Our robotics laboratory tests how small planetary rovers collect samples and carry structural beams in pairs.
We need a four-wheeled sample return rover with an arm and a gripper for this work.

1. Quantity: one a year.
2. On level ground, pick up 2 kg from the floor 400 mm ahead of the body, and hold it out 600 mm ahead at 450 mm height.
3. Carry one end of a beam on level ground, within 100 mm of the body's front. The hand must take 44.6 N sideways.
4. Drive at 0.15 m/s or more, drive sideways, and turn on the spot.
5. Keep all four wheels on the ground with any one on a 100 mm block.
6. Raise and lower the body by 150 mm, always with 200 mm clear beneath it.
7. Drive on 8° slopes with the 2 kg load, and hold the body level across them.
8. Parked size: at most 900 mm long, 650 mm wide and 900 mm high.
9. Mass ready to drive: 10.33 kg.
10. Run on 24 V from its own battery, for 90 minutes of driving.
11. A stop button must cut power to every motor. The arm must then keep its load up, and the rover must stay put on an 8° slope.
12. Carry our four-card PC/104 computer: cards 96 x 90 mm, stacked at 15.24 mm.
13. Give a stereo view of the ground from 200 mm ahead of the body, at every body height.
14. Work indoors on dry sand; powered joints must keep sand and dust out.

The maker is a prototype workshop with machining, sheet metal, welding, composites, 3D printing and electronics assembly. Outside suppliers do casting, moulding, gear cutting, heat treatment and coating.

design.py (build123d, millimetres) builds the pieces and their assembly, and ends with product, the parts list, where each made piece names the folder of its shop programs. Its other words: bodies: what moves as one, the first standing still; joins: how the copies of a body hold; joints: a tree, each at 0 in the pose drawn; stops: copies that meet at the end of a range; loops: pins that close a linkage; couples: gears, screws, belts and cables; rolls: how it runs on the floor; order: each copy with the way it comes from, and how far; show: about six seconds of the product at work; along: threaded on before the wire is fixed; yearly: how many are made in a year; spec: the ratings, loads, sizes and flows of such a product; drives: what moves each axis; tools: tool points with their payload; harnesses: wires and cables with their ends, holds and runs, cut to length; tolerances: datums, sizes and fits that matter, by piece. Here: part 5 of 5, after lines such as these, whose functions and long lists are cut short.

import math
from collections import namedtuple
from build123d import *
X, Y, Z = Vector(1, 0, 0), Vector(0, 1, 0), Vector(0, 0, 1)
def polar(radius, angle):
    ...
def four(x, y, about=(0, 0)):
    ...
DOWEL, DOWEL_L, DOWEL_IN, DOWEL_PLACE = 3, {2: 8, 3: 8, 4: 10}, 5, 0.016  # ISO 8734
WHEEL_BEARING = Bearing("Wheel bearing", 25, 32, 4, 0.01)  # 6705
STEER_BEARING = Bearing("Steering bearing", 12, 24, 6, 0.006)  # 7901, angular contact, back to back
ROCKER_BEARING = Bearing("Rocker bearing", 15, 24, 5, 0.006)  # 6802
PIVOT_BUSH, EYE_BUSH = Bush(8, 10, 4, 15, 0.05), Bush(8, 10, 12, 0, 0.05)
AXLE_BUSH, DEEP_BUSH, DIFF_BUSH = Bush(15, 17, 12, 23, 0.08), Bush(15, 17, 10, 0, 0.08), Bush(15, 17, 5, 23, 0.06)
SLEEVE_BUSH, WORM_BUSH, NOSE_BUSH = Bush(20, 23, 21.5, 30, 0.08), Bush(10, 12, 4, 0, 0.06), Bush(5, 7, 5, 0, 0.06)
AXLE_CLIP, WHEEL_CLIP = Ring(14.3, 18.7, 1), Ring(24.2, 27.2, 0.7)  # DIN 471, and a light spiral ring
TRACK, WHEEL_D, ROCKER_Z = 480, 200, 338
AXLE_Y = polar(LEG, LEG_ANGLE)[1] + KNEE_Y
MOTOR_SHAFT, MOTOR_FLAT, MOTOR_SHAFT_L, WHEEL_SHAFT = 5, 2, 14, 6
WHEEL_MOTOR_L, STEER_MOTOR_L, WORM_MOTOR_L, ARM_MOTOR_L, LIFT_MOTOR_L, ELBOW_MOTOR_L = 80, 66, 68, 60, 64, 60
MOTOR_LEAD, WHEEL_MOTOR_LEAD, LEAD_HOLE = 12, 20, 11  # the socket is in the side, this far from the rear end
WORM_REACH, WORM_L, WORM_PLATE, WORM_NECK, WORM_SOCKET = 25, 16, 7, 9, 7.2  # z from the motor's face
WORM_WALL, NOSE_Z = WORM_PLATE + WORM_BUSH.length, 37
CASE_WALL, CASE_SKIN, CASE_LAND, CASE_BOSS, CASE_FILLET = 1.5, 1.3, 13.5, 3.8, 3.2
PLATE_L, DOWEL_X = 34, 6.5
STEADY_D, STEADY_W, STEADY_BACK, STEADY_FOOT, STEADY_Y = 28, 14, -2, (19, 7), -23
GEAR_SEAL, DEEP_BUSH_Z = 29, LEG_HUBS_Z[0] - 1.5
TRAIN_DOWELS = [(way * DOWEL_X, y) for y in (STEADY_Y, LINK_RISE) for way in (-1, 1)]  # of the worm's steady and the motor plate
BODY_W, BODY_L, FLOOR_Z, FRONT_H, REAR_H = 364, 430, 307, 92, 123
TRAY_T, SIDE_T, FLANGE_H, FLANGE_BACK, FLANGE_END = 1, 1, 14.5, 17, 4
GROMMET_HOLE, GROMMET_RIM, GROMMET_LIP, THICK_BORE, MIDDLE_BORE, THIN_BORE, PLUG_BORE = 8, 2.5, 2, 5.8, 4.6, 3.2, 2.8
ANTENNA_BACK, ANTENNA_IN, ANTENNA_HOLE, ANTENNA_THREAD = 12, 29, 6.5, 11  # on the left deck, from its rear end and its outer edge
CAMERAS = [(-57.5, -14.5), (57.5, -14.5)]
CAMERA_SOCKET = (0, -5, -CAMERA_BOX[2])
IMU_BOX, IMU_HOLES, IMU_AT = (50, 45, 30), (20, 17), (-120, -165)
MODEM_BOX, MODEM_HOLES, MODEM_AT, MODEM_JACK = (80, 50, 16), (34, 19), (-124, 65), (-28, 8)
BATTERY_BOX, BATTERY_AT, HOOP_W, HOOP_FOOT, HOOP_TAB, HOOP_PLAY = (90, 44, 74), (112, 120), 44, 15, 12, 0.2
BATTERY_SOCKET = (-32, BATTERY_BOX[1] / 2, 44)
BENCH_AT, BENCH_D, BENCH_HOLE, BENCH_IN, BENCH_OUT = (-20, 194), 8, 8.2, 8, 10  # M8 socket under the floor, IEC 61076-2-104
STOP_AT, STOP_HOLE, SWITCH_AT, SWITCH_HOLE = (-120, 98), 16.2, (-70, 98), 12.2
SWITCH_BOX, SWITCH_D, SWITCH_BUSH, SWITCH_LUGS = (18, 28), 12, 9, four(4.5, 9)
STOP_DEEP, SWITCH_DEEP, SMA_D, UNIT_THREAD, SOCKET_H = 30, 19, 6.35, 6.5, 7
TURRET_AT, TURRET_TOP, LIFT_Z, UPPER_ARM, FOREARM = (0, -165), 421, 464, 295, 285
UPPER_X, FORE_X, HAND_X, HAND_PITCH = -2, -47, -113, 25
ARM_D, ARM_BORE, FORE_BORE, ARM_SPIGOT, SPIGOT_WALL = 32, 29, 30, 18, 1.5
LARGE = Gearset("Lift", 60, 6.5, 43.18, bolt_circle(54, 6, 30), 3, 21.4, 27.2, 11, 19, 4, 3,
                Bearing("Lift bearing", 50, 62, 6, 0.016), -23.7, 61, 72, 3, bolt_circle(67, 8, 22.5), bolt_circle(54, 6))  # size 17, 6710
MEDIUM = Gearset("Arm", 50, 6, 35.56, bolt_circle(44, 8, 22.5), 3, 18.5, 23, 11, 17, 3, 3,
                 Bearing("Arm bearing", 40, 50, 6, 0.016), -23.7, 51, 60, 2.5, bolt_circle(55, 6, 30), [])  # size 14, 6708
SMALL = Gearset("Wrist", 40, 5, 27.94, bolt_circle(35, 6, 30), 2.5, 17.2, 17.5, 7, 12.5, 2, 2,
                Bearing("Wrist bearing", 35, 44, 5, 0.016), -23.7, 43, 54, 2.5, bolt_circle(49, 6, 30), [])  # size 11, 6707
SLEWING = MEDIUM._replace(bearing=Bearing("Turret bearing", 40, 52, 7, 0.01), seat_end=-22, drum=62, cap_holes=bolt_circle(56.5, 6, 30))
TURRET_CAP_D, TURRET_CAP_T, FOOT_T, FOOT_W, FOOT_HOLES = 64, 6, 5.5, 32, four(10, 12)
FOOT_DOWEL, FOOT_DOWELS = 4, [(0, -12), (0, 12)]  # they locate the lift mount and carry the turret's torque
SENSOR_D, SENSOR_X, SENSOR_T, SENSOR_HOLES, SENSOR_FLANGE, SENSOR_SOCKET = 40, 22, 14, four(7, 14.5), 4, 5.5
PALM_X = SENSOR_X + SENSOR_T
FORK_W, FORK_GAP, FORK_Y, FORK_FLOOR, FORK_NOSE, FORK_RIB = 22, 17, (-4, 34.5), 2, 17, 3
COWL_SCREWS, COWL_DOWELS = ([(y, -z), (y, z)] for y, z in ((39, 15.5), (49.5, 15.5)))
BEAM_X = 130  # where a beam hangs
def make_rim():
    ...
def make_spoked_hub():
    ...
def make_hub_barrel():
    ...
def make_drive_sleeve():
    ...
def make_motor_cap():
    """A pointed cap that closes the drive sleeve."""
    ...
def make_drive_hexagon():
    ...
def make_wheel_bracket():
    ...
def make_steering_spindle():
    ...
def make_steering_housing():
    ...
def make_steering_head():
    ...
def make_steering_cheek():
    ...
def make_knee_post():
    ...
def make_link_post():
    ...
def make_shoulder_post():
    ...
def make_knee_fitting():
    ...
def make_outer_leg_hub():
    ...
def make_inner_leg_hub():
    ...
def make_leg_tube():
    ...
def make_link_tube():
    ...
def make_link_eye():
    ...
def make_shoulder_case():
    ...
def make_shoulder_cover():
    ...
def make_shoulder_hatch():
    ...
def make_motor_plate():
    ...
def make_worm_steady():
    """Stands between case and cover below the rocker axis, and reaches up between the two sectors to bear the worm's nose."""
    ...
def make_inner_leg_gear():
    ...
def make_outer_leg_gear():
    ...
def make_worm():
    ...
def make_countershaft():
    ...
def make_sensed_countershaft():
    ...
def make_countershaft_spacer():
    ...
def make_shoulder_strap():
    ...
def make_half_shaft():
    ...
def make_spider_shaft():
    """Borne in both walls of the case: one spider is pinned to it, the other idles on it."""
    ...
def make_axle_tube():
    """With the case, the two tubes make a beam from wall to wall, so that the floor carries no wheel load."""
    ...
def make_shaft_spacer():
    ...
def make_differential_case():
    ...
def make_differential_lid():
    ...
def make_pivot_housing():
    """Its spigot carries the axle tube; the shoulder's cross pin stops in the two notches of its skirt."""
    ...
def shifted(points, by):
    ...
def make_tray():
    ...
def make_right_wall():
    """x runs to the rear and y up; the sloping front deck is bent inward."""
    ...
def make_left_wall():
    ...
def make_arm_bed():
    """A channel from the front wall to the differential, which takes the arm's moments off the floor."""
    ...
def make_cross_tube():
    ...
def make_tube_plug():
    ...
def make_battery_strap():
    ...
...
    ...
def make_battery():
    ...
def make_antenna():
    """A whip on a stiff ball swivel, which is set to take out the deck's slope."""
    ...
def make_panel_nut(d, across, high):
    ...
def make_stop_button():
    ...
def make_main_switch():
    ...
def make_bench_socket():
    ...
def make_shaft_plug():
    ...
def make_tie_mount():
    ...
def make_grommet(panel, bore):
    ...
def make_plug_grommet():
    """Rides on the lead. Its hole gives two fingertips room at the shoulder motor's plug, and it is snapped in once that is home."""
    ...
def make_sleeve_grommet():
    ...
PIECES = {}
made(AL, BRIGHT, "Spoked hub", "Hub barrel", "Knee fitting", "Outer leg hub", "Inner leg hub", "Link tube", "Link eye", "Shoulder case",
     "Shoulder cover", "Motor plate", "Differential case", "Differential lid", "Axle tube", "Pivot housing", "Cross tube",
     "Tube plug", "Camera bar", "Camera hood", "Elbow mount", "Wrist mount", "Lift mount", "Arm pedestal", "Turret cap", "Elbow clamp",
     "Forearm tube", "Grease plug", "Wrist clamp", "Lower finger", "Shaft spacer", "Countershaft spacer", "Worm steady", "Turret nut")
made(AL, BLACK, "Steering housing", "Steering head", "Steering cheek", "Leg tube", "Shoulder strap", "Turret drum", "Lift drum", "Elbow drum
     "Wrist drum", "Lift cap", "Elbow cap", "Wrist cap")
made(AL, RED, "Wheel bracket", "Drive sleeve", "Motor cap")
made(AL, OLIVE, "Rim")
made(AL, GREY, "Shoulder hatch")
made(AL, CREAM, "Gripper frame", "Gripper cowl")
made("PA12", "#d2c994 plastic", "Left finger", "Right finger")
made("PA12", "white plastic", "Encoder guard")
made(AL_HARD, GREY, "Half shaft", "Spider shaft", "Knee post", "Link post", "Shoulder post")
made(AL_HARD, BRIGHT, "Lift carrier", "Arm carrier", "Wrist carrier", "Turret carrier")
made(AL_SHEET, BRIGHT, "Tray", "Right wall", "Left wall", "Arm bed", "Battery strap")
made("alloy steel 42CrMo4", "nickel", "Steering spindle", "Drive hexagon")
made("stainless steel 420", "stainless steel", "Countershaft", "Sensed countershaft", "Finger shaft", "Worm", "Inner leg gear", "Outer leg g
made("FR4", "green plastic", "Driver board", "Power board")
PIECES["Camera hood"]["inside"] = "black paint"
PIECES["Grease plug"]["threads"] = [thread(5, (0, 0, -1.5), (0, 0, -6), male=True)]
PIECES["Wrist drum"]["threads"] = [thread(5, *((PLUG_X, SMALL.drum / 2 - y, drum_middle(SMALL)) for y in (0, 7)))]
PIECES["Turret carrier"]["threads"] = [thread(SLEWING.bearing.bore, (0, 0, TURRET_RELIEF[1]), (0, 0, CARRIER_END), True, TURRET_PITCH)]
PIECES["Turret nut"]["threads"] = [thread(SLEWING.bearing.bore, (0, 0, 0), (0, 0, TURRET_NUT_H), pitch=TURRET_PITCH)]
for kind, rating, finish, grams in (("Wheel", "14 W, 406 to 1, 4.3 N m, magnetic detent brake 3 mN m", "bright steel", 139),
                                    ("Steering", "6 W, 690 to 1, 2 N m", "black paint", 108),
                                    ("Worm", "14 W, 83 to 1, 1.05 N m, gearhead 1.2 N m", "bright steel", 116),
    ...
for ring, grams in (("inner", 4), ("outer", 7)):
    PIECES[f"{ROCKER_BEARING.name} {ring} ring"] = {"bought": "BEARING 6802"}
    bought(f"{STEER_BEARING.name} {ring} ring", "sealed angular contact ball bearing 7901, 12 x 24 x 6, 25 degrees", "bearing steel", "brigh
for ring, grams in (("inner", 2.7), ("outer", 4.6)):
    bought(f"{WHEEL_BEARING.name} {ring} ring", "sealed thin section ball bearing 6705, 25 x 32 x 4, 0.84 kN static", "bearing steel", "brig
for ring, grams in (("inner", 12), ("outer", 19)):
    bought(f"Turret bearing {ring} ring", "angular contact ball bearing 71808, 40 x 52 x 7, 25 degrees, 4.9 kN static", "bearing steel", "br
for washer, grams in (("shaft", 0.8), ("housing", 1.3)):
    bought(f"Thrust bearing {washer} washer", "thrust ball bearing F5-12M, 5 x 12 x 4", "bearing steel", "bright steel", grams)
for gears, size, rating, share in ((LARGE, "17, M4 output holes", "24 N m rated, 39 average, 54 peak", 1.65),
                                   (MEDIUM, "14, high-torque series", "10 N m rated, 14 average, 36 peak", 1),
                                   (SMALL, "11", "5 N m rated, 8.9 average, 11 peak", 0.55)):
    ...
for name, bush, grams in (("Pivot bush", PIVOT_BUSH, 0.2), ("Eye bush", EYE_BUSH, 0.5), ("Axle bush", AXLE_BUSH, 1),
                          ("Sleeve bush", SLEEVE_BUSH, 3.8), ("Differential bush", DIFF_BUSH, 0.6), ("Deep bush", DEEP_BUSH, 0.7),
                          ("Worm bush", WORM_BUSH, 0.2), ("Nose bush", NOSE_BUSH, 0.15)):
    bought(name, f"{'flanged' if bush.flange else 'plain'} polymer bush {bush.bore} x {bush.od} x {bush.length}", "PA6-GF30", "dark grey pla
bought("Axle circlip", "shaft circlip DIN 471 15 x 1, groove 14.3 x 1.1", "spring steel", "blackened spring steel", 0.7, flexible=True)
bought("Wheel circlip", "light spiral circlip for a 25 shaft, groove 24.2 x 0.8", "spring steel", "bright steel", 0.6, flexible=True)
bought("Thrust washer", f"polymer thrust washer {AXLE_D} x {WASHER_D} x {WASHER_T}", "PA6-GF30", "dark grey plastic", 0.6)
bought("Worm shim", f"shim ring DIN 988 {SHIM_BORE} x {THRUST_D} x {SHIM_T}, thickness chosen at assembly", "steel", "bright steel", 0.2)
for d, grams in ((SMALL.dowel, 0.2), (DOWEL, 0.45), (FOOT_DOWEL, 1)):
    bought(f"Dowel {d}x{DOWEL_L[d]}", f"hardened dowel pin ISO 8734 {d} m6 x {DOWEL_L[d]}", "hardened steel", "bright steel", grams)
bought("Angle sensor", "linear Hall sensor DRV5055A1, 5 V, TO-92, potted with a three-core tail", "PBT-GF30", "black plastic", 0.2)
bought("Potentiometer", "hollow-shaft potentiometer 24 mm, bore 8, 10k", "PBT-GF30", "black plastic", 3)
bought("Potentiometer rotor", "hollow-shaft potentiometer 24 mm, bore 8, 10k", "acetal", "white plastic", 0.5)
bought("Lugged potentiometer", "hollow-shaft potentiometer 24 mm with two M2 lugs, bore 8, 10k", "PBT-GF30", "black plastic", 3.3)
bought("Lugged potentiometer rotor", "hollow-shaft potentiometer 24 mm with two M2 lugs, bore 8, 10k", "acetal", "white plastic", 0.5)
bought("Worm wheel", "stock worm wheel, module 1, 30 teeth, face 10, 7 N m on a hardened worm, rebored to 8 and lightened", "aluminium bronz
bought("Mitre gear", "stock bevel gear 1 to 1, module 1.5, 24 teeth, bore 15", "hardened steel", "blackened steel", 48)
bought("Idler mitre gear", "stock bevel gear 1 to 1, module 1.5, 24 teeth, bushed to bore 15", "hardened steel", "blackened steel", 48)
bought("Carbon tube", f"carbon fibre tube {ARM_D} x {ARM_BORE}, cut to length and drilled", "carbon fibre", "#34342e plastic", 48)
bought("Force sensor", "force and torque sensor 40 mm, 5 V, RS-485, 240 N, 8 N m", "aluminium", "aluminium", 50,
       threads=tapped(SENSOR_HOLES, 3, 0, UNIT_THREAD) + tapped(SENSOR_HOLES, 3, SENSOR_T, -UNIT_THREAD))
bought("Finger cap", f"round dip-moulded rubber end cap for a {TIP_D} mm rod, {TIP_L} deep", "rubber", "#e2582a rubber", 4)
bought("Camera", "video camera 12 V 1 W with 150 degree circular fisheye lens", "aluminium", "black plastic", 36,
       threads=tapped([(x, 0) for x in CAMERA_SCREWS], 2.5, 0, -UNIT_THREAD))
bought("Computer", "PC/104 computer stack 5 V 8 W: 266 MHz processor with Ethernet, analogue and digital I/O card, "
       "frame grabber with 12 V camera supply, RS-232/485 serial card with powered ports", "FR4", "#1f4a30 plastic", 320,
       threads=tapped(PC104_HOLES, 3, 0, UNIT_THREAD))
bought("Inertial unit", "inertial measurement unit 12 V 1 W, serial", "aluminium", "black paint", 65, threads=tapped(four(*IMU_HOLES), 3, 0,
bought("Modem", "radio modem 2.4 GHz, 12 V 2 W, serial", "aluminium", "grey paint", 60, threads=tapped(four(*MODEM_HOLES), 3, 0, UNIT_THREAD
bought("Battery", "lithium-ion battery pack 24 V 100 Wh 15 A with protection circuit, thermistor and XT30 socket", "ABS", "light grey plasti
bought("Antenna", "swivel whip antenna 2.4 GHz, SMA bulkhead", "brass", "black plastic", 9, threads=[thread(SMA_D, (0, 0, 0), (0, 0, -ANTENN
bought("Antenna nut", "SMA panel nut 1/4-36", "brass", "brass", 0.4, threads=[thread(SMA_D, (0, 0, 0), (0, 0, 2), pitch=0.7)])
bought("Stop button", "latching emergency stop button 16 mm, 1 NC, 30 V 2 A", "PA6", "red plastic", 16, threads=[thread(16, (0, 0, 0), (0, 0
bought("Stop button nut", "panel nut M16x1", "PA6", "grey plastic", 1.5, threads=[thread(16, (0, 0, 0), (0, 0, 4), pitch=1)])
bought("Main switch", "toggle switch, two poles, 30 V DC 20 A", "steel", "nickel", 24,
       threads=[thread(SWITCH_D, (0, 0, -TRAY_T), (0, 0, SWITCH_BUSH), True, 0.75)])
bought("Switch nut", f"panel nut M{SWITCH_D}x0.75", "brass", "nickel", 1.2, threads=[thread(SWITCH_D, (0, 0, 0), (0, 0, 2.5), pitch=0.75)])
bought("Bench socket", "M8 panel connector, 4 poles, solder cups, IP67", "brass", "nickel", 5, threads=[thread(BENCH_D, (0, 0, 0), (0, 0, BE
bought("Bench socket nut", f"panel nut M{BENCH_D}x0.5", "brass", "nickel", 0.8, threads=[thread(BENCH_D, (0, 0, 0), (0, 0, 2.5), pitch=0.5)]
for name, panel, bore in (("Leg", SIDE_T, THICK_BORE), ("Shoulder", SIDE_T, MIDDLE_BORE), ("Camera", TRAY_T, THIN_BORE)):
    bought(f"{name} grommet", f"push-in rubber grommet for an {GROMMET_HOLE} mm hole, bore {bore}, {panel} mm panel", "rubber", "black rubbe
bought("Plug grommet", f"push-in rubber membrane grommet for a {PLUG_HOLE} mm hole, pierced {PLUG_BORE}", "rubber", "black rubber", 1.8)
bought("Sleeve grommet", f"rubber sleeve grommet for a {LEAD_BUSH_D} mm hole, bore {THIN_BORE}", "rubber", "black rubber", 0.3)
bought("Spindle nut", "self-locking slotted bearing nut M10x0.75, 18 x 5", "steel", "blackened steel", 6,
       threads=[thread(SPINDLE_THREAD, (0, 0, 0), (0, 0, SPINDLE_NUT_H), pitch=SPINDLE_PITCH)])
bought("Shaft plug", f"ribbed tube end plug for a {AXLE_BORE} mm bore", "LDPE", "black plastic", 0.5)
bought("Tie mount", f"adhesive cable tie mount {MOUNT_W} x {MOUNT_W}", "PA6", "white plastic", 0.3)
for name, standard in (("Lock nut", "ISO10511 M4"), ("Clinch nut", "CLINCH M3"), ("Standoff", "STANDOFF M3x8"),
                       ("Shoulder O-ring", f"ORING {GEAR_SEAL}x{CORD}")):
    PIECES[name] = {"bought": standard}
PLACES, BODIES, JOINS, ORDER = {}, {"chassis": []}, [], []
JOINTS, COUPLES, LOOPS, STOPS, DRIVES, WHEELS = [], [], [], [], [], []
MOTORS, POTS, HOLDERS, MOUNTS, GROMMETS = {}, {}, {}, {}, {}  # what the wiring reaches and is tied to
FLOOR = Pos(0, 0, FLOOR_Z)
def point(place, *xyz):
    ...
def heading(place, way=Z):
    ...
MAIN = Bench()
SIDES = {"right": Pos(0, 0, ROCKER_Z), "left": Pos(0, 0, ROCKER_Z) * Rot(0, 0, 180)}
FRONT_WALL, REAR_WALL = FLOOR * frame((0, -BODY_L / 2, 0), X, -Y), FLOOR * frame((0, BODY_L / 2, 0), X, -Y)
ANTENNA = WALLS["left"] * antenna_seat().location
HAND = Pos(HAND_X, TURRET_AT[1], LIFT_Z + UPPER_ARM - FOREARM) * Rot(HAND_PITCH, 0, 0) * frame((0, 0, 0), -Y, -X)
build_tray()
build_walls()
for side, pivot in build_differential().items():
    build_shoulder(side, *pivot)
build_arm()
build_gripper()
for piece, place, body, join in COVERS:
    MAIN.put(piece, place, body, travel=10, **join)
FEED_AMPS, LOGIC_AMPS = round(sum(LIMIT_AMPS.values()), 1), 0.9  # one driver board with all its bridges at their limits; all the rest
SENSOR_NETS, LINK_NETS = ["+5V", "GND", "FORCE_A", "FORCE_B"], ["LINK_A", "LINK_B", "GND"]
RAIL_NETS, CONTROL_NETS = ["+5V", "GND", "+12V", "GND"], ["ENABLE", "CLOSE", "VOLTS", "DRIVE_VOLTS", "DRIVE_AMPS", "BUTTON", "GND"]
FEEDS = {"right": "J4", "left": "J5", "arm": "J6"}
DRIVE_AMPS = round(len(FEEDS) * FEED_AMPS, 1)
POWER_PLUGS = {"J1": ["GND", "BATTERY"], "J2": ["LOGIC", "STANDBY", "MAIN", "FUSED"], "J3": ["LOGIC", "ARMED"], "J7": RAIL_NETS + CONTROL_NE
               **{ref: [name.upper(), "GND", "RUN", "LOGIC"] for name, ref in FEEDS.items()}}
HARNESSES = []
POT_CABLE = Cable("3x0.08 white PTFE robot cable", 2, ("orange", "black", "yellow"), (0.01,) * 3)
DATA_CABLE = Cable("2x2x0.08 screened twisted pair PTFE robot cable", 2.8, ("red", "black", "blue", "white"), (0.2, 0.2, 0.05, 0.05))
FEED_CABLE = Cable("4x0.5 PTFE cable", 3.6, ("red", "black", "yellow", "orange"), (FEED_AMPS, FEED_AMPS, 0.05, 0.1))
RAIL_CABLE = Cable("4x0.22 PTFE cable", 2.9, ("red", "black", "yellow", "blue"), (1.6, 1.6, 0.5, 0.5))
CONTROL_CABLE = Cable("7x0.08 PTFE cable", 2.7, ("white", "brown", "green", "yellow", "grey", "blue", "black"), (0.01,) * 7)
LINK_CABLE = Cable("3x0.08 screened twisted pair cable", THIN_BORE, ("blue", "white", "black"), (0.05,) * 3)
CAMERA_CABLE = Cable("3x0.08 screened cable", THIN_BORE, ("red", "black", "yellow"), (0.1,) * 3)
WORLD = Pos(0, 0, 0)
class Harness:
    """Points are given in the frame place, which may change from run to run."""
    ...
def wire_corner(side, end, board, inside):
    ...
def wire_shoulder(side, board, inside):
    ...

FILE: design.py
def wire_arm():
    loom, (_, y), r = Harness("Arm"), TURRET_AT, ARM_D / 2 + 4
    for ref, length in (("J2", 105), ("J3", 65), ("J4", 45)):
        loom.board(ref, "Driver board-3", ref, fitted_in_place=True)
        loom.run(ref, length, "front wall")
    for n, joint in enumerate(("lift", "wrist", "turret", "grip", "elbow"), 1):
        loom.channel(n, joint, joint)
    for name, d in (("front wall", 9.4), ("turret", 9), ("hand", 7)):
        loom.mount(name, d)
    for name, z in (("arm", 590), ("elbow", 675)):
        loom.tie(name, "Carbon tube-1", (UPPER_X + r, y, z), Z)
    for name, angle, z in (("forearm", -90, 675), ("midway", -135, 632), ("wrist", 180, 590)):
        loom.tie(name, "Forearm tube-1", (*shifted([polar(r, angle)], (FORE_X, y))[0], z), Z)
    for joint, on, body, at, along in (("turret", "Arm pedestal-1", "chassis", (0, y + 15, 347), Z),
                                       ("lift", "Lift mount-1", "turret", (28.4, y + 12, 478), Y),
                                       ("elbow", "Elbow clamp-1", "upper arm", (UPPER_X - 8, y + 17.5, 729), Z),
                                       ("wrist", "Wrist mount-1", "hand", (-90, y + 16.5, 474), -Z)):
        loom.tape(f"{joint} sensors", on, at, along)
        loom.ends[f"{joint} splice"] = {"by": "splice", "at": point(WORLD, Vector(at) + along * 10), "along": heading(WORLD, along), "body": body}
        loom.run(f"{joint} sensors", 10, f"{joint} splice")
    loom.run("front wall", 105, (42, y - 20, 362), (36, y, 330), "turret motor")
    loom.run("front wall", 125, (48, y - 12, 358), (26, y + 24, 338), "turret sensors")
    loom.run("turret splice", 56, (24, y + 36, 366), "turret sine")
    loom.run("turret splice", 56, (-24, y + 36, 366), "turret cosine")
    loom.run("front wall", 205, (88, y - 5, 405), "turret", 188, (42, y + 5, 520), "arm", 86, "elbow", cover="braid")
    loom.run("elbow", 215, (15, y - 25, 740), (-20, y - 45, 755), "forearm", 47, "midway", 46, "wrist", 220, (-85, y + 65, 555), "hand", cover="grey braid")
    loom.run("turret", 88, (60, y - 8, 494), "lift motor")
    loom.run("turret", 60, (36, y - 10, 484), "lift sensors")
    loom.run("lift splice", 50, (30, y + 38, 490), "lift sine")
    loom.run("lift splice", 75, (30, y + 42, 455), "lift cosine")
    loom.run("elbow", 77, (30, y + 4, 720), "elbow motor")
    loom.run("elbow", 68, (8, y + 20, 703), "elbow sensors")
    loom.run("elbow splice", 55, (-18, y + 34, 745), "elbow sine")
    loom.run("elbow splice", 90, (-18, y + 40, 765), "elbow cosine")
    loom.run("wrist splice", 50, (-82, y + 28, 446), "wrist sine")
    loom.run("wrist splice", 80, (-84, y - 10, 440), "wrist cosine")
    loom.place = HAND
    loom.end("sensor", "Force sensor-1", "JST PH 4", (SENSOR_X + SENSOR_SOCKET, 0, -SENSOR_D / 2), -Z, row=heading(HAND, Y))
    loom.run("hand", 56, (-14, 26, -27), (-19, 6, -24), "wrist sensors")
    loom.run("hand", 130, (-14, 24, -24), (-28, 14, -8), (-34, 0, 12), "wrist motor")
    loom.run("hand", 57, (-12, 26, -24), (-17, 15, -11), "grip motor")
    loom.run("hand", 90, (0, 20, -40), (22, 3, -44), "sensor")
    loom.cable(DATA_CABLE, SENSOR_NETS, "J4", 11, "sensor")


def wire_signals(name, board, ahead, behind):
    """A driver board's RS-485 link to the computer, and what shares its way."""
    loom = Harness(f"{name} signals".capitalize())
    loom.board("J5", board, "J5")
    loom.computer(name)
    loom.mount(f"{name} lid", 6)
    loom.run("J5", ahead, f"{name} lid", behind, name)
    loom.cable(LINK_CABLE, LINK_NETS, "J5", 1, name)
    if name in SIDES:
        k = name == "right"
        loom.end("camera", f"Camera-{1 + k}", "JST PH 3", point(FRONT_WALL * Pos(*CAMERAS[k]), *CAMERA_SOCKET), Y, row=[1, 0, 0], fitted_in_place=True)
        loom.computer(f"{name} camera")
        loom.grommet(f"{name} floor")
        loom.run("camera", 102, f"{name} floor", 140, f"{name} lid", 78, f"{name} camera")
        loom.cable(CAMERA_CABLE, ["+12V", "GND", "VIDEO"], "camera", 1, f"{name} camera")
    if name == "left":
        loom.mount("floor front", DATA_CABLE.d)
        loom.run("unit", 45, "floor front", 155, "left lid", 120, "inertial")
        serial_line(loom, "inertial", "Inertial unit-1", IMU_AT, IMU_BOX)


def serial_line(loom, port, unit, at, box):
    loom.computer(port)
    loom.end("unit", unit, "JST PH 4", (at[0] + box[0] / 2, at[1], FLOOR_Z + TRAY_T + box[2] / 2), X, row=[0, 1, 0])
    loom.cable(DATA_CABLE, ["+12V", "GND", "TX>RX", "RX>TX"], port, 1, "unit")


def wire_power():
    def pair(size, amps):
        return [(f"{size} PTFE {colour}", amps) for colour in ("red", "black")]

    loom, rear = Harness("Supply"), BODY_L / 2
    loom.board("J1", "Power board-1", "J1")
    loom.end("battery", "Battery-1", "XT30", point(FLOOR * Pos(*BATTERY_AT, TRAY_T), *BATTERY_SOCKET), Y, row=[1, 0, 0])
    for name in ("rear right", "rear left"):
        loom.mount(name, 4)
    loom.run("battery", 85, "rear right", 87, "rear left", 70, "J1", cover="twisted")
    loom.wire(POWER_PLUGS["J1"], "J1", 1, "battery", pair("AWG16", round(DRIVE_AMPS + LOGIC_AMPS, 1))[::-1])

    loom, (x, z) = Harness("Main switch"), SWITCH_AT
    loom.board("J2", "Power board-1", "J2", amps=16)  # the high-current version of this terminal
    loom.end("lugs", "Main switch-1", "solder", (x, rear - SWITCH_DEEP, FLOOR_Z + z), -Y,
             pins={str(k): [x + u, rear - SWITCH_DEEP, FLOOR_Z + z + v] for k, (u, v) in enumerate(SWITCH_LUGS, 1)})
    loom.run("lugs", 100, "J2", cover="ties")
    loom.wire(POWER_PLUGS["J2"], "J2", 1, "lugs", [("AWG22 PTFE orange", LOGIC_AMPS)] * 2 + [("AWG16 PTFE red", DRIVE_AMPS)] * 2)

    loom, (x, z) = Harness("Stop button"), STOP_AT
    loom.board("J3", "Power board-1", "J3")
    loom.end("lugs", "Stop button-1", "solder", (x, rear - STOP_DEEP, FLOOR_Z + z), -Y, row=[1, 0, 0], pitch=4.7)
    loom.run("lugs", 102, "J3", cover="twisted")
    loom.wire(POWER_PLUGS["J3"], "J3", 1, "lugs", [("AWG24 PTFE yellow", 0.15)] * 2)

    loom = Harness("Drive power")
    for k, (name, ref) in enumerate(FEEDS.items(), 1):
        loom.board(ref, "Power board-1", ref)
        loom.board(name, f"Driver board-{k}", "J1")
        loom.cable(FEED_CABLE, [f"{name.upper()}>+24V", *POWER_PLUGS[ref][1:]], ref, 1, name)
        loom.run(ref, 80, "modem lid")
    for name, d in (("modem lid", 7.4), ("floor left", 3.6), ("floor middle", 7.2), ("floor right", 7.2)):
        loom.mount(name, d)
    loom.run("modem lid", 68, "floor left", 140, (-128, -70, 345), "left")
    loom.run("modem lid", 148, (-95, 40, 330), "floor middle", 132, (65, 62, 314), "floor right", 130, (72, -70, 345), "right")
    loom.run("floor right", 220, (70, -60, 350), (120, -120, 358), "arm")

    loom = Harness("Computer power")
    loom.board("J7", "Power board-1", "J7")
    for port in ("power", "control"):
        loom.computer(port)
        loom.run("J7", 75, port)
    loom.cable(RAIL_CABLE, RAIL_NETS, "J7", 1, "power")
    loom.cable(CONTROL_CABLE, CONTROL_NETS, "J7", 1 + len(RAIL_NETS), "control")

def wire_links():
    loom = Harness("Rocker angle")
    loom.computer("rocker")
    loom.ends["pot"] = POTS["rocker"]
    loom.run("pot", 112, (-64, 76, 338), "rocker")
    loom.cable(POT_CABLE, ["+5V", "GND", "ROCKER"], "rocker", 1, "pot")

    loom = Harness("Modem")
    loom.run("unit", 150, (-62, 80, 345), (-52, 125, 392), "modem")
    serial_line(loom, "modem", "Modem-1", MODEM_AT, MODEM_BOX)

    loom, (x, y), z = Harness("Antenna"), MODEM_AT, FLOOR_Z + TRAY_T + MODEM_BOX[2] / 2
    loom.end("modem", "Modem-1", "SMA", (x + MODEM_JACK[0], y - MODEM_BOX[1] / 2 - MODEM_JACK[1], z), -Y)
    loom.end("antenna", "Antenna-1", "SMA", point(ANTENNA, 0, 0, -ANTENNA_THREAD), -ANTENNA.z_axis.direction)
    loom.mount("left wall", 1.8)
    loom.run("modem", 85, "left wall", 85, "antenna")
    loom.cables.append({"kind": "coax RG178", "d": 1.8, "from": "modem", "to": "antenna", "amps": 0.1})

    loom, nets, colours = Harness("Bench port"), ["TX+", "RX+", "RX-", "TX-"], ("yellow", "white", "blue", "orange")
    loom.computer("bench")
    loom.end("cups", "Bench socket-1", "solder", (*BENCH_AT, FLOOR_Z + BENCH_IN), Z, row=[1, 0, 0], pitch=1.5)
    loom.run("bench", 40, "cups", cover="twisted")
    loom.wire(nets, "bench", 1, "cups", [(f"AWG28 PTFE {colour}", 0.02) for colour in colours])


for side, driver, (front, rear, middle) in (("right", "Driver board-1", (115, 150, 85)), ("left", "Driver board-2", (65, 160, 140))):
    wire_corner(side, "front", driver, front)
    wire_corner(side, "rear", driver, rear)
    wire_shoulder(side, driver, middle)
    wire_signals(side, driver, 175, 105)
wire_signals("arm", "Driver board-3", 215, 125)
wire_arm()
wire_power()
wire_links()


def copies(name, piece):
    return [place * piece for place in PLACES[name]]


if __name__ == "__main__":
    assembly = Compound(children=[
        *copies("Tray", make_tray()),  # Tray
        *copies("Arm bed", make_arm_bed()),  # Arm bed
        *copies("Camera bar", make_camera_bar()),  # Camera bar
        *copies("Camera hood", make_camera_hood()),  # Camera hood
        *copies("Driver board", make_driver_board()),  # Driver board
        *copies("Power board", make_power_board()),  # Power board
        *copies("Battery strap", make_battery_strap()),  # Battery strap
        *copies("Right wall", make_right_wall()),  # Right wall
        *copies("Pivot housing", make_pivot_housing()),  # Pivot housing
        *copies("Left wall", make_left_wall()),  # Left wall
        *copies("Cross tube", make_cross_tube()),  # Cross tube
        *copies("Tube plug", make_tube_plug()),  # Tube plug
        *copies("Differential case", make_differential_case()),  # Differential case
        *copies("Spider shaft", make_spider_shaft()),  # Spider shaft
        *copies("Axle tube", make_axle_tube()),  # Axle tube
        *copies("Half shaft", make_half_shaft()),  # Half shaft
        *copies("Shaft spacer", make_shaft_spacer()),  # Shaft spacer
        *copies("Differential lid", make_differential_lid()),  # Differential lid
        *copies("Motor plate", make_motor_plate()),  # Motor plate
        *copies("Worm", make_worm()),  # Worm
        *copies("Worm steady", make_worm_steady()),  # Worm steady
        *copies("Sensed countershaft", make_sensed_countershaft()),  # Sensed countershaft
        *copies("Countershaft spacer", make_countershaft_spacer()),  # Countershaft spacer
        *copies("Countershaft", make_countershaft()),  # Countershaft
        *copies("Shoulder case", make_shoulder_case()),  # Shoulder case
        *copies("Inner leg gear", make_inner_leg_gear()),  # Inner leg gear
        *copies("Outer leg gear", make_outer_leg_gear()),  # Outer leg gear
        *copies("Shoulder cover", make_shoulder_cover()),  # Shoulder cover
        *copies("Shoulder hatch", make_shoulder_hatch()),  # Shoulder hatch
        *copies("Inner leg hub", make_inner_leg_hub()),  # Inner leg hub
        *copies("Leg tube", make_leg_tube()),  # Leg tube
        *copies("Knee fitting", make_knee_fitting()),  # Knee fitting
        *copies("Knee post", make_knee_post()),  # Knee post
        *copies("Link tube", make_link_tube()),  # Link tube
        *copies("Link eye", make_link_eye()),  # Link eye
        *copies("Link post", make_link_post()),  # Link post
        *copies("Outer leg hub", make_outer_leg_hub()),  # Outer leg hub
        *copies("Shoulder post", make_shoulder_post()),  # Shoulder post
        *copies("Shoulder strap", make_shoulder_strap()),  # Shoulder strap
        *copies("Wheel bracket", make_wheel_bracket()),  # Wheel bracket
        *copies("Steering spindle", make_steering_spindle()),  # Steering spindle
        *copies("Steering housing", make_steering_housing()),  # Steering housing
        *copies("Steering head", make_steering_head()),  # Steering head
        *copies("Steering cheek", make_steering_cheek()),  # Steering cheek
        *copies("Drive sleeve", make_drive_sleeve()),  # Drive sleeve
        *copies("Motor cap", make_motor_cap()),  # Motor cap
        *copies("Hub barrel", make_hub_barrel()),  # Hub barrel
        *copies("Drive hexagon", make_drive_hexagon()),  # Drive hexagon
        *copies("Rim", make_rim()),  # Rim
        *copies("Spoked hub", make_spoked_hub()),  # Spoked hub
        *copies("Arm pedestal", make_arm_pedestal()),  # Arm pedestal
        *copies("Arm carrier", make_arm_carrier()),  # Arm carrier
        *copies("Turret carrier", make_turret_carrier()),  # Turret carrier
        *copies("Turret nut", make_turret_nut()),  # Turret nut
        *copies("Turret drum", make_turret_drum()),  # Turret drum
        *copies("Turret cap", make_turret_cap()),  # Turret cap
        *copies("Lift mount", make_lift_mount()),  # Lift mount
        *copies("Lift carrier", make_lift_carrier()),  # Lift carrier
        *copies("Lift drum", make_lift_drum()),  # Lift drum
        *copies("Lift cap", make_lift_cap()),  # Lift cap
        *copies("Elbow drum", make_elbow_drum()),  # Elbow drum
        *copies("Elbow cap", make_elbow_cap()),  # Elbow cap
        *copies("Elbow mount", make_elbow_mount()),  # Elbow mount
        *copies("Wrist mount", make_wrist_mount()),  # Wrist mount
        *copies("Wrist carrier", make_wrist_carrier()),  # Wrist carrier
        *copies("Wrist drum", make_wrist_drum()),  # Wrist drum
        *copies("Wrist cap", make_wrist_cap()),  # Wrist cap
        *copies("Elbow clamp", make_elbow_clamp()),  # Elbow clamp
        *copies("Grease plug", make_grease_plug()),  # Grease plug
        *copies("Forearm tube", make_forearm_tube()),  # Forearm tube
        *copies("Gripper frame", make_gripper_frame()),  # Gripper frame
        *copies("Gripper cowl", make_gripper_cowl()),  # Gripper cowl
        *copies("Encoder guard", make_encoder_guard()),  # Encoder guard
        *copies("Finger shaft", make_finger_shaft()),  # Finger shaft
        *copies("Left finger", make_left_finger()),  # Left finger
        *copies("Right finger", make_right_finger()),  # Right finger
        *copies("Lower finger", make_lower_finger()),  # Lower finger
        *copies("Wrist clamp", make_wrist_clamp()),  # Wrist clamp
        *copies("Angle sensor", make_angle_sensor()),  # Angle sensor
        *copies("Antenna", make_antenna()),  # Antenna
        *copies("Antenna nut", make_panel_nut(SMA_D, 8, 2)),  # Antenna nut
        *copies("Arm bearing inner ring", make_inner_ring(MEDIUM.bearing)),  # Arm bearing inner ring
        *copies("Arm bearing outer ring", make_outer_ring(MEDIUM.bearing)),  # Arm bearing outer ring
        *copies("Arm circlip", make_retaining_ring(spiral_ring(MEDIUM))),  # Arm circlip
        *copies("Arm circular spline", make_circular_spline(MEDIUM)),  # Arm circular spline
        *copies("Arm flexspline", make_flexspline(MEDIUM)),  # Arm flexspline
        *copies("Arm motor", make_gearmotor(ARM_MOTOR_L)),  # Arm motor
        *copies("Arm motor shaft", make_motor_shaft(MOTOR_SHAFT_L)),  # Arm motor shaft
        *copies("Arm O-ring", make_o_ring(MEDIUM.seal)),  # Arm O-ring
        *copies("Arm ring magnet", make_ring_magnet(MEDIUM)),  # Arm ring magnet
        *copies("Arm wave generator", make_wave_generator(MEDIUM)),  # Arm wave generator
        *copies("Axle bush", make_bush(AXLE_BUSH)),  # Axle bush
        *copies("Axle circlip", make_retaining_ring(AXLE_CLIP)),  # Axle circlip
        *copies("Battery", make_battery()),  # Battery
        *copies("Bench socket", make_bench_socket()),  # Bench socket
        *copies("Bench socket nut", make_panel_nut(BENCH_D, 10, 2.5)),  # Bench socket nut
        *copies("Button screw M3x10", make_button_screw(3, 10)),  # Button screw M3x10
        *copies("Button screw M3x25", make_button_screw(3, 25)),  # Button screw M3x25
        *copies("Button screw M3x6", make_button_screw(3, 6)),  # Button screw M3x6
        *copies("Button screw M3x8", make_button_screw(3, 8)),  # Button screw M3x8
        *copies("Button screw M4x10", make_button_screw(4, 10)),  # Button screw M4x10
        *copies("Button screw M4x12", make_button_screw(4, 12)),  # Button screw M4x12
        *copies("Button screw M4x16", make_button_screw(4, 16)),  # Button screw M4x16
        *copies("Camera", make_camera()),  # Camera
        *copies("Camera grommet", make_grommet(TRAY_T, THIN_BORE)),  # Camera grommet
        *copies("Cap screw M2.5x12", make_cap_screw(2.5, 12)),  # Cap screw M2.5x12
        *copies("Cap screw M2.5x16", make_cap_screw(2.5, 16)),  # Cap screw M2.5x16
        *copies("Cap screw M2.5x8", make_cap_screw(2.5, 8)),  # Cap screw M2.5x8
        *copies("Cap screw M2x8", make_cap_screw(2, 8)),  # Cap screw M2x8
        *copies("Cap screw M3x10", make_cap_screw(3, 10)),  # Cap screw M3x10
        *copies("Cap screw M3x12", make_cap_screw(3, 12)),  # Cap screw M3x12
        *copies("Cap screw M3x16", make_cap_screw(3, 16)),  # Cap screw M3x16
        *copies("Cap screw M3x8", make_cap_screw(3, 8)),  # Cap screw M3x8
        *copies("Cap screw M4x10", make_cap_screw(4, 10)),  # Cap screw M4x10
        *copies("Cap screw M4x12", make_cap_screw(4, 12)),  # Cap screw M4x12
        *copies("Cap screw M4x16", make_cap_screw(4, 16)),  # Cap screw M4x16
        *copies("Cap screw M4x40", make_cap_screw(4, 40)),  # Cap screw M4x40
        *copies("Carbon tube", make_carbon_tube()),  # Carbon tube
        *copies("Clinch nut", make_clinch_nut()),  # Clinch nut
        *copies("Computer", make_computer()),  # Computer
        *copies("Countersunk screw M3x10", make_countersunk_screw(3, 10)),  # Countersunk screw M3x10
        *copies("Deep bush", make_bush(DEEP_BUSH)),  # Deep bush
        *copies("Differential bush", make_bush(DIFF_BUSH)),  # Differential bush
        *copies("Dowel 2x8", make_dowel(SMALL.dowel)),  # Dowel 2x8
        *copies("Dowel 3x8", make_dowel(DOWEL)),  # Dowel 3x8
        *copies("Dowel 4x10", make_dowel(FOOT_DOWEL)),  # Dowel 4x10
        *copies("Elbow motor", make_gearmotor(ELBOW_MOTOR_L)),  # Elbow motor
        *copies("Elbow motor shaft", make_motor_shaft(MOTOR_SHAFT_L)),  # Elbow motor shaft
        *copies("Eye bush", make_bush(EYE_BUSH)),  # Eye bush
        *copies("Finger cap", make_finger_cap()),  # Finger cap
        *copies("Force sensor", make_force_sensor()),  # Force sensor
        *copies("Idler mitre gear", make_mitre_gear(idler=True)),  # Idler mitre gear
        *copies("Inertial unit", make_unit(IMU_BOX, IMU_HOLES)),  # Inertial unit
        *copies("Leg grommet", make_grommet(SIDE_T, THICK_BORE)),  # Leg grommet
        *copies("Lift bearing inner ring", make_inner_ring(LARGE.bearing)),  # Lift bearing inner ring
        *copies("Lift bearing outer ring", make_outer_ring(LARGE.bearing)),  # Lift bearing outer ring
        *copies("Lift circlip", make_retaining_ring(spiral_ring(LARGE))),  # Lift circlip
        *copies("Lift circular spline", make_circular_spline(LARGE)),  # Lift circular spline
        *copies("Lift flexspline", make_flexspline(LARGE)),  # Lift flexspline
        *copies("Lift motor", make_gearmotor(LIFT_MOTOR_L)),  # Lift motor
        *copies("Lift motor shaft", make_motor_shaft(MOTOR_SHAFT_L)),  # Lift motor shaft
        *copies("Lift O-ring", make_o_ring(LARGE.seal)),  # Lift O-ring
        *copies("Lift ring magnet", make_ring_magnet(LARGE)),  # Lift ring magnet
        *copies("Lift wave generator", make_wave_generator(LARGE)),  # Lift wave generator
        *copies("Lock nut", make_lock_nut()),  # Lock nut
        *copies("Main switch", make_main_switch()),  # Main switch
        *copies("Mitre gear", make_mitre_gear()),  # Mitre gear
        *copies("Modem", make_modem()),  # Modem
        *copies("Nose bush", make_bush(NOSE_BUSH)),  # Nose bush
        *copies("Pivot bush", make_bush(PIVOT_BUSH)),  # Pivot bush
        *copies("Plug grommet", make_plug_grommet()),  # Plug grommet
        *copies("Lugged potentiometer", make_lugged_pot_case()),  # Lugged potentiometer
        *copies("Lugged potentiometer rotor", make_pot_rotor()),  # Lugged potentiometer rotor
        *copies("Potentiometer", make_pot_case()),  # Potentiometer
        *copies("Potentiometer rotor", make_pot_rotor()),  # Potentiometer rotor
        *copies("Rocker bearing inner ring", make_inner_ring(ROCKER_BEARING)),  # Rocker bearing inner ring
        *copies("Rocker bearing outer ring", make_outer_ring(ROCKER_BEARING)),  # Rocker bearing outer ring
        *copies("Set screw M3x3", make_set_screw(3, 3)),  # Set screw M3x3
        *copies("Set screw M3x8", make_set_screw(3, 8)),  # Set screw M3x8
        *copies("Set screw M4x4", make_set_screw(4, 4)),  # Set screw M4x4
        *copies("Shaft plug", make_shaft_plug()),  # Shaft plug
        *copies("Shoulder grommet", make_grommet(SIDE_T, MIDDLE_BORE)),  # Shoulder grommet
        *copies("Shoulder O-ring", make_o_ring(GEAR_SEAL)),  # Shoulder O-ring
        *copies("Sleeve bush", make_bush(SLEEVE_BUSH)),  # Sleeve bush
        *copies("Sleeve grommet", make_sleeve_grommet()),  # Sleeve grommet
        *copies("Spindle nut", make_spindle_nut()),  # Spindle nut
        *copies("Spring pin 2.5x10", make_spring_pin(2.5, 10)),  # Spring pin 2.5x10
        *copies("Spring pin 2.5x12", make_spring_pin(2.5, 12)),  # Spring pin 2.5x12
        *copies("Spring pin 2.5x18", make_spring_pin(2.5, 18)),  # Spring pin 2.5x18
        *copies("Spring pin 3x10", make_spring_pin(3, 10)),  # Spring pin 3x10
        *copies("Spring pin 3x12", make_spring_pin(3, 12)),  # Spring pin 3x12
        *copies("Spring pin 3x26", make_spring_pin(3, 26)),  # Spring pin 3x26
        *copies("Spring pin 3x32", make_spring_pin(3, 32)),  # Spring pin 3x32
        *copies("Spring pin 3x5", make_spring_pin(3, 5)),  # Spring pin 3x5
        *copies("Spring pin 4x12", make_spring_pin(4, 12)),  # Spring pin 4x12
        *copies("Spring pin 4x22", make_spring_pin(4, 22)),  # Spring pin 4x22
        *copies("Spring pin 4x32", make_spring_pin(4, 32)),  # Spring pin 4x32
        *copies("Standoff", make_standoff()),  # Standoff
        *copies("Steering bearing inner ring", make_inner_ring(STEER_BEARING)),  # Steering bearing inner ring
        *copies("Steering bearing outer ring", make_outer_ring(STEER_BEARING)),  # Steering bearing outer ring
        *copies("Steering motor", make_gearmotor(STEER_MOTOR_L)),  # Steering motor
        *copies("Steering motor shaft", make_motor_shaft(MOTOR_SHAFT_L)),  # Steering motor shaft
        *copies("Stop button", make_stop_button()),  # Stop button
        *copies("Stop button nut", make_panel_nut(16, 19, 4)),  # Stop button nut
        *copies("Switch nut", make_panel_nut(SWITCH_D, 14, 2.5)),  # Switch nut
        *copies("Thrust bearing housing washer", make_housing_washer()),  # Thrust bearing housing washer
        *copies("Thrust bearing shaft washer", make_shaft_washer()),  # Thrust bearing shaft washer
        *copies("Thrust washer", make_thrust_washer()),  # Thrust washer
        *copies("Tie mount", make_tie_mount()),  # Tie mount
        *copies("Turret bearing inner ring", make_inner_ring(SLEWING.bearing)),  # Turret bearing inner ring
        *copies("Turret bearing outer ring", make_outer_ring(SLEWING.bearing)),  # Turret bearing outer ring
        *copies("Wheel bearing inner ring", make_inner_ring(WHEEL_BEARING)),  # Wheel bearing inner ring
        *copies("Wheel bearing outer ring", make_outer_ring(WHEEL_BEARING)),  # Wheel bearing outer ring
        *copies("Wheel circlip", make_retaining_ring(WHEEL_CLIP)),  # Wheel circlip
        *copies("Wheel motor", make_gearmotor(WHEEL_MOTOR_L, WHEEL_SHAFT, WHEEL_MOTOR_LEAD)),  # Wheel motor
        *copies("Wheel motor shaft", make_motor_shaft(MOTOR_SHAFT_L, WHEEL_SHAFT)),  # Wheel motor shaft
        *copies("Worm bush", make_bush(WORM_BUSH)),  # Worm bush
        *copies("Worm motor", make_gearmotor(WORM_MOTOR_L)),  # Worm motor
        *copies("Worm motor shaft", make_motor_shaft(MOTOR_SHAFT_L)),  # Worm motor shaft
        *copies("Worm shim", make_worm_shim()),  # Worm shim
        *copies("Worm wheel", make_worm_wheel()),  # Worm wheel
        *copies("Wrist bearing inner ring", make_inner_ring(SMALL.bearing)),  # Wrist bearing inner ring
        *copies("Wrist bearing outer ring", make_outer_ring(SMALL.bearing)),  # Wrist bearing outer ring
        *copies("Wrist circlip", make_retaining_ring(spiral_ring(SMALL))),  # Wrist circlip
        *copies("Wrist circular spline", make_circular_spline(SMALL)),  # Wrist circular spline
        *copies("Wrist flexspline", make_flexspline(SMALL)),  # Wrist flexspline
        *copies("Wrist O-ring", make_o_ring(SMALL.seal)),  # Wrist O-ring
        *copies("Wrist ring magnet", make_ring_magnet(SMALL)),  # Wrist ring magnet
        *copies("Wrist wave generator", make_wave_generator(SMALL)),  # Wrist wave generator
    ])

CORNERS = ("right front", "left rear", "left front", "right rear")
SPOT_TURN = round(math.degrees(math.atan2(AXLE_Y, TRACK / 2)))  # all four axles point at the middle


def steer(*angles):
    return {f"{corner} steering": angle for corner, angle in zip(CORNERS, angles)}


def dowel_seats(points, d=DOWEL):
    """Each pair is spotted, drilled and reamed in one set-up, and inspected."""
    return {"general": "ISO 2768-mK", "features": [{"at": list(at), "d": d, "size": "H7", "position": DOWEL_PLACE} for at in points]}


product = {
    "name": "Sample return rover",
    "yearly": 1,
    "pieces": PIECES,
    "bodies": BODIES,
    "joins": JOINS,
    "joints": JOINTS,
    "stops": STOPS,
    "loops": LOOPS,
    "couples": COUPLES,
    # Rated: the least of what motor and gearing give without end, with worms at 27% and strain wave sets at 70%; these turn at under
    # 350 rpm, so their average torque holds. Peak: what the channel's current limit gives at 25 mN m an ampere. A shoulder's torque is
    # that of its two legs together. On a stop, relays short all motors, which slows the rotors to a crawl; magnetic detents then catch and
    # hold those of the wheels and the arm. The worms hold shoulders and grip, and the gearing's drag holds the steering.
    "drives": DRIVES,
    "rolls": {"along": [0, -1, 0], "wheels": WHEELS},
    # The differential leaves a diamond to stand on, |x| / 240 + |y| / 286 < 1 as drawn. From the joints' angles, the force sensor and the
    # inertial unit the controller finds where weight and braking force together meet the ground, and keeps that point within 0.9 of it.
    # With the legs as drawn or wider, and 2 kg at the pinch no higher than the lift's axis, that allows: standing level, the full 753 ahead of
    # the turret's axis and 520 all round; standing on 5 degrees, 570 and 390; driving on 10 degrees with 0.5 m/s2, the load drawn in to 200 ahead.
    # In taller stances the arm is folded: slope and braking together may then be 14 degrees with the legs at 60, and 6 at 30.
    "tools": [{"on": "Lower finger-1", "at": point(HAND, *CAP_HEEL), "payload_kg": 2}],
    # Rails: BATTERY 24 V, 15 A. All fifteen bridges at their limits take 3 x 3.6 A and the rest 0.9 A, 11.7 A together; driving takes about 2.
    # LOGIC 24 V has its own 1.5 A fuse at the battery and its own pole of the main switch. It gives 5 V 2 A and 12 V 2 A (Computer power), and
    # on each driver board 5 V 1 A for its controller and sensors; frame grabber and serial card pass 12 V on to cameras, inertial unit and modem.
    # RUN 24 V comes from LOGIC through the stop button and the computer's ENABLE: it precharges the drives and feeds the coils of K1 and of
    # the motors' shorting relays. DRIVES 24 V comes through a 15 A fuse, the switch's other pole (20 A) and K1 (16 A), which the computer closes
    # once they are charged; 5 A fuse to each driver board (Drive power). The computer reads the button, LOGIC, and the drives' volts and current.
    # Driver boards 1 (right) and 2 (left), by channel: 1 front wheel and 2 front steering (front corner), 3 rear wheel and
    # 4 rear steering (rear corner), 5 shoulder (shoulder). Driver board 3: lift, wrist, turret, grip, elbow, and the force sensor (Arm).
    # Encoders, potentiometers and angle sensors share their motor's harness; each board's controller reads them, and has an RS-485 link
    # to the computer (signals). The rocker's potentiometer goes to the computer. The detent brakes have no coil and no leads.
    "harnesses": HARNESSES,
    # Screws in tapped holes get threadlocker; tubes are bonded with epoxy and clocked by their pins; gears, worms and strain wave sets are
    # greased. The gear nest goes in on a cradle, which stays until the half shafts are in, and each shoulder's train in a fixture that keeps
    # its timing. Dowels are pressed in with retaining compound. Each worm is tried dry to choose its shim, which grease then keeps in its seat.
    # Membrane grommets are threaded on their cables before the plugs' housings; each wheel motor's plug is sealed in its sleeve with peelable silicone.
    "order": ORDER,
    "tolerances": {"Gripper frame": dowel_seats((PALM_X + WORM_WALL - 2, y, z) for y, z in COWL_DOWELS),
                   "Gripper cowl": dowel_seats((PALM_X + WORM_WALL + 2, y, z) for y, z in COWL_DOWELS),
                   "Shoulder case": dowel_seats((x, y, -CASE_LAND - 2) for x, y in TRAIN_DOWELS),
                   "Shoulder cover": dowel_seats((x, y, CASE_LAND + 2) for x, y in TRAIN_DOWELS),
                   "Worm steady": dowel_seats((x, STEADY_Y, z) for x, z in four(DOWEL_X, CASE_LAND - 2)),
                   "Motor plate": dowel_seats((x, y, WORM_PLATE / 2) for x, y in four(CASE_LAND - 2, DOWEL_X)),
                   "Turret cap": dowel_seats([(x, y, drum_end(SLEWING) - TURRET_CAP_T + 2) for x, y in FOOT_DOWELS], FOOT_DOWEL),
                   "Lift mount": dowel_seats([(LIFT_Z - TURRET_TOP - 2, y, drum_middle(LARGE) - UPPER_X + z) for z, y in FOOT_DOWELS], FOOT_DOWEL)},
    "show": [
        {"move": {"roll": 300, "lift": 30, "elbow": 100, "grip": 45}, "seconds": 1.5},
        {"move": {"lift": 110, "elbow": 120, "wrist": -2}, "seconds": 1.4},
        {"move": {"grip": 8}, "seconds": 0.6},
        {"move": {"lift": 15, "elbow": 115, "wrist": -75, "turret": 45, **steer(SPOT_TURN, SPOT_TURN, -SPOT_TURN, -SPOT_TURN)}, "seconds": 1.4},
        {"move": {"turret": 0, "right shoulder": 9, "left shoulder": 9, "right rocker": 7, **steer(90, 90, -90, -90)}, "seconds": 1.4},
        {"move": {"right shoulder": 0, "left shoulder": 0, "right rocker": 0}, "seconds": 0.8},
    ],
    "spec": {"grams": 10330, "volts": 24,
             "loads": [{"on": "Lower finger-1", "newtons": 44.6, "way": [1, 0, 0], "at": point(HAND, BEAM_X, FORK_Y[0], 0)}]},
}
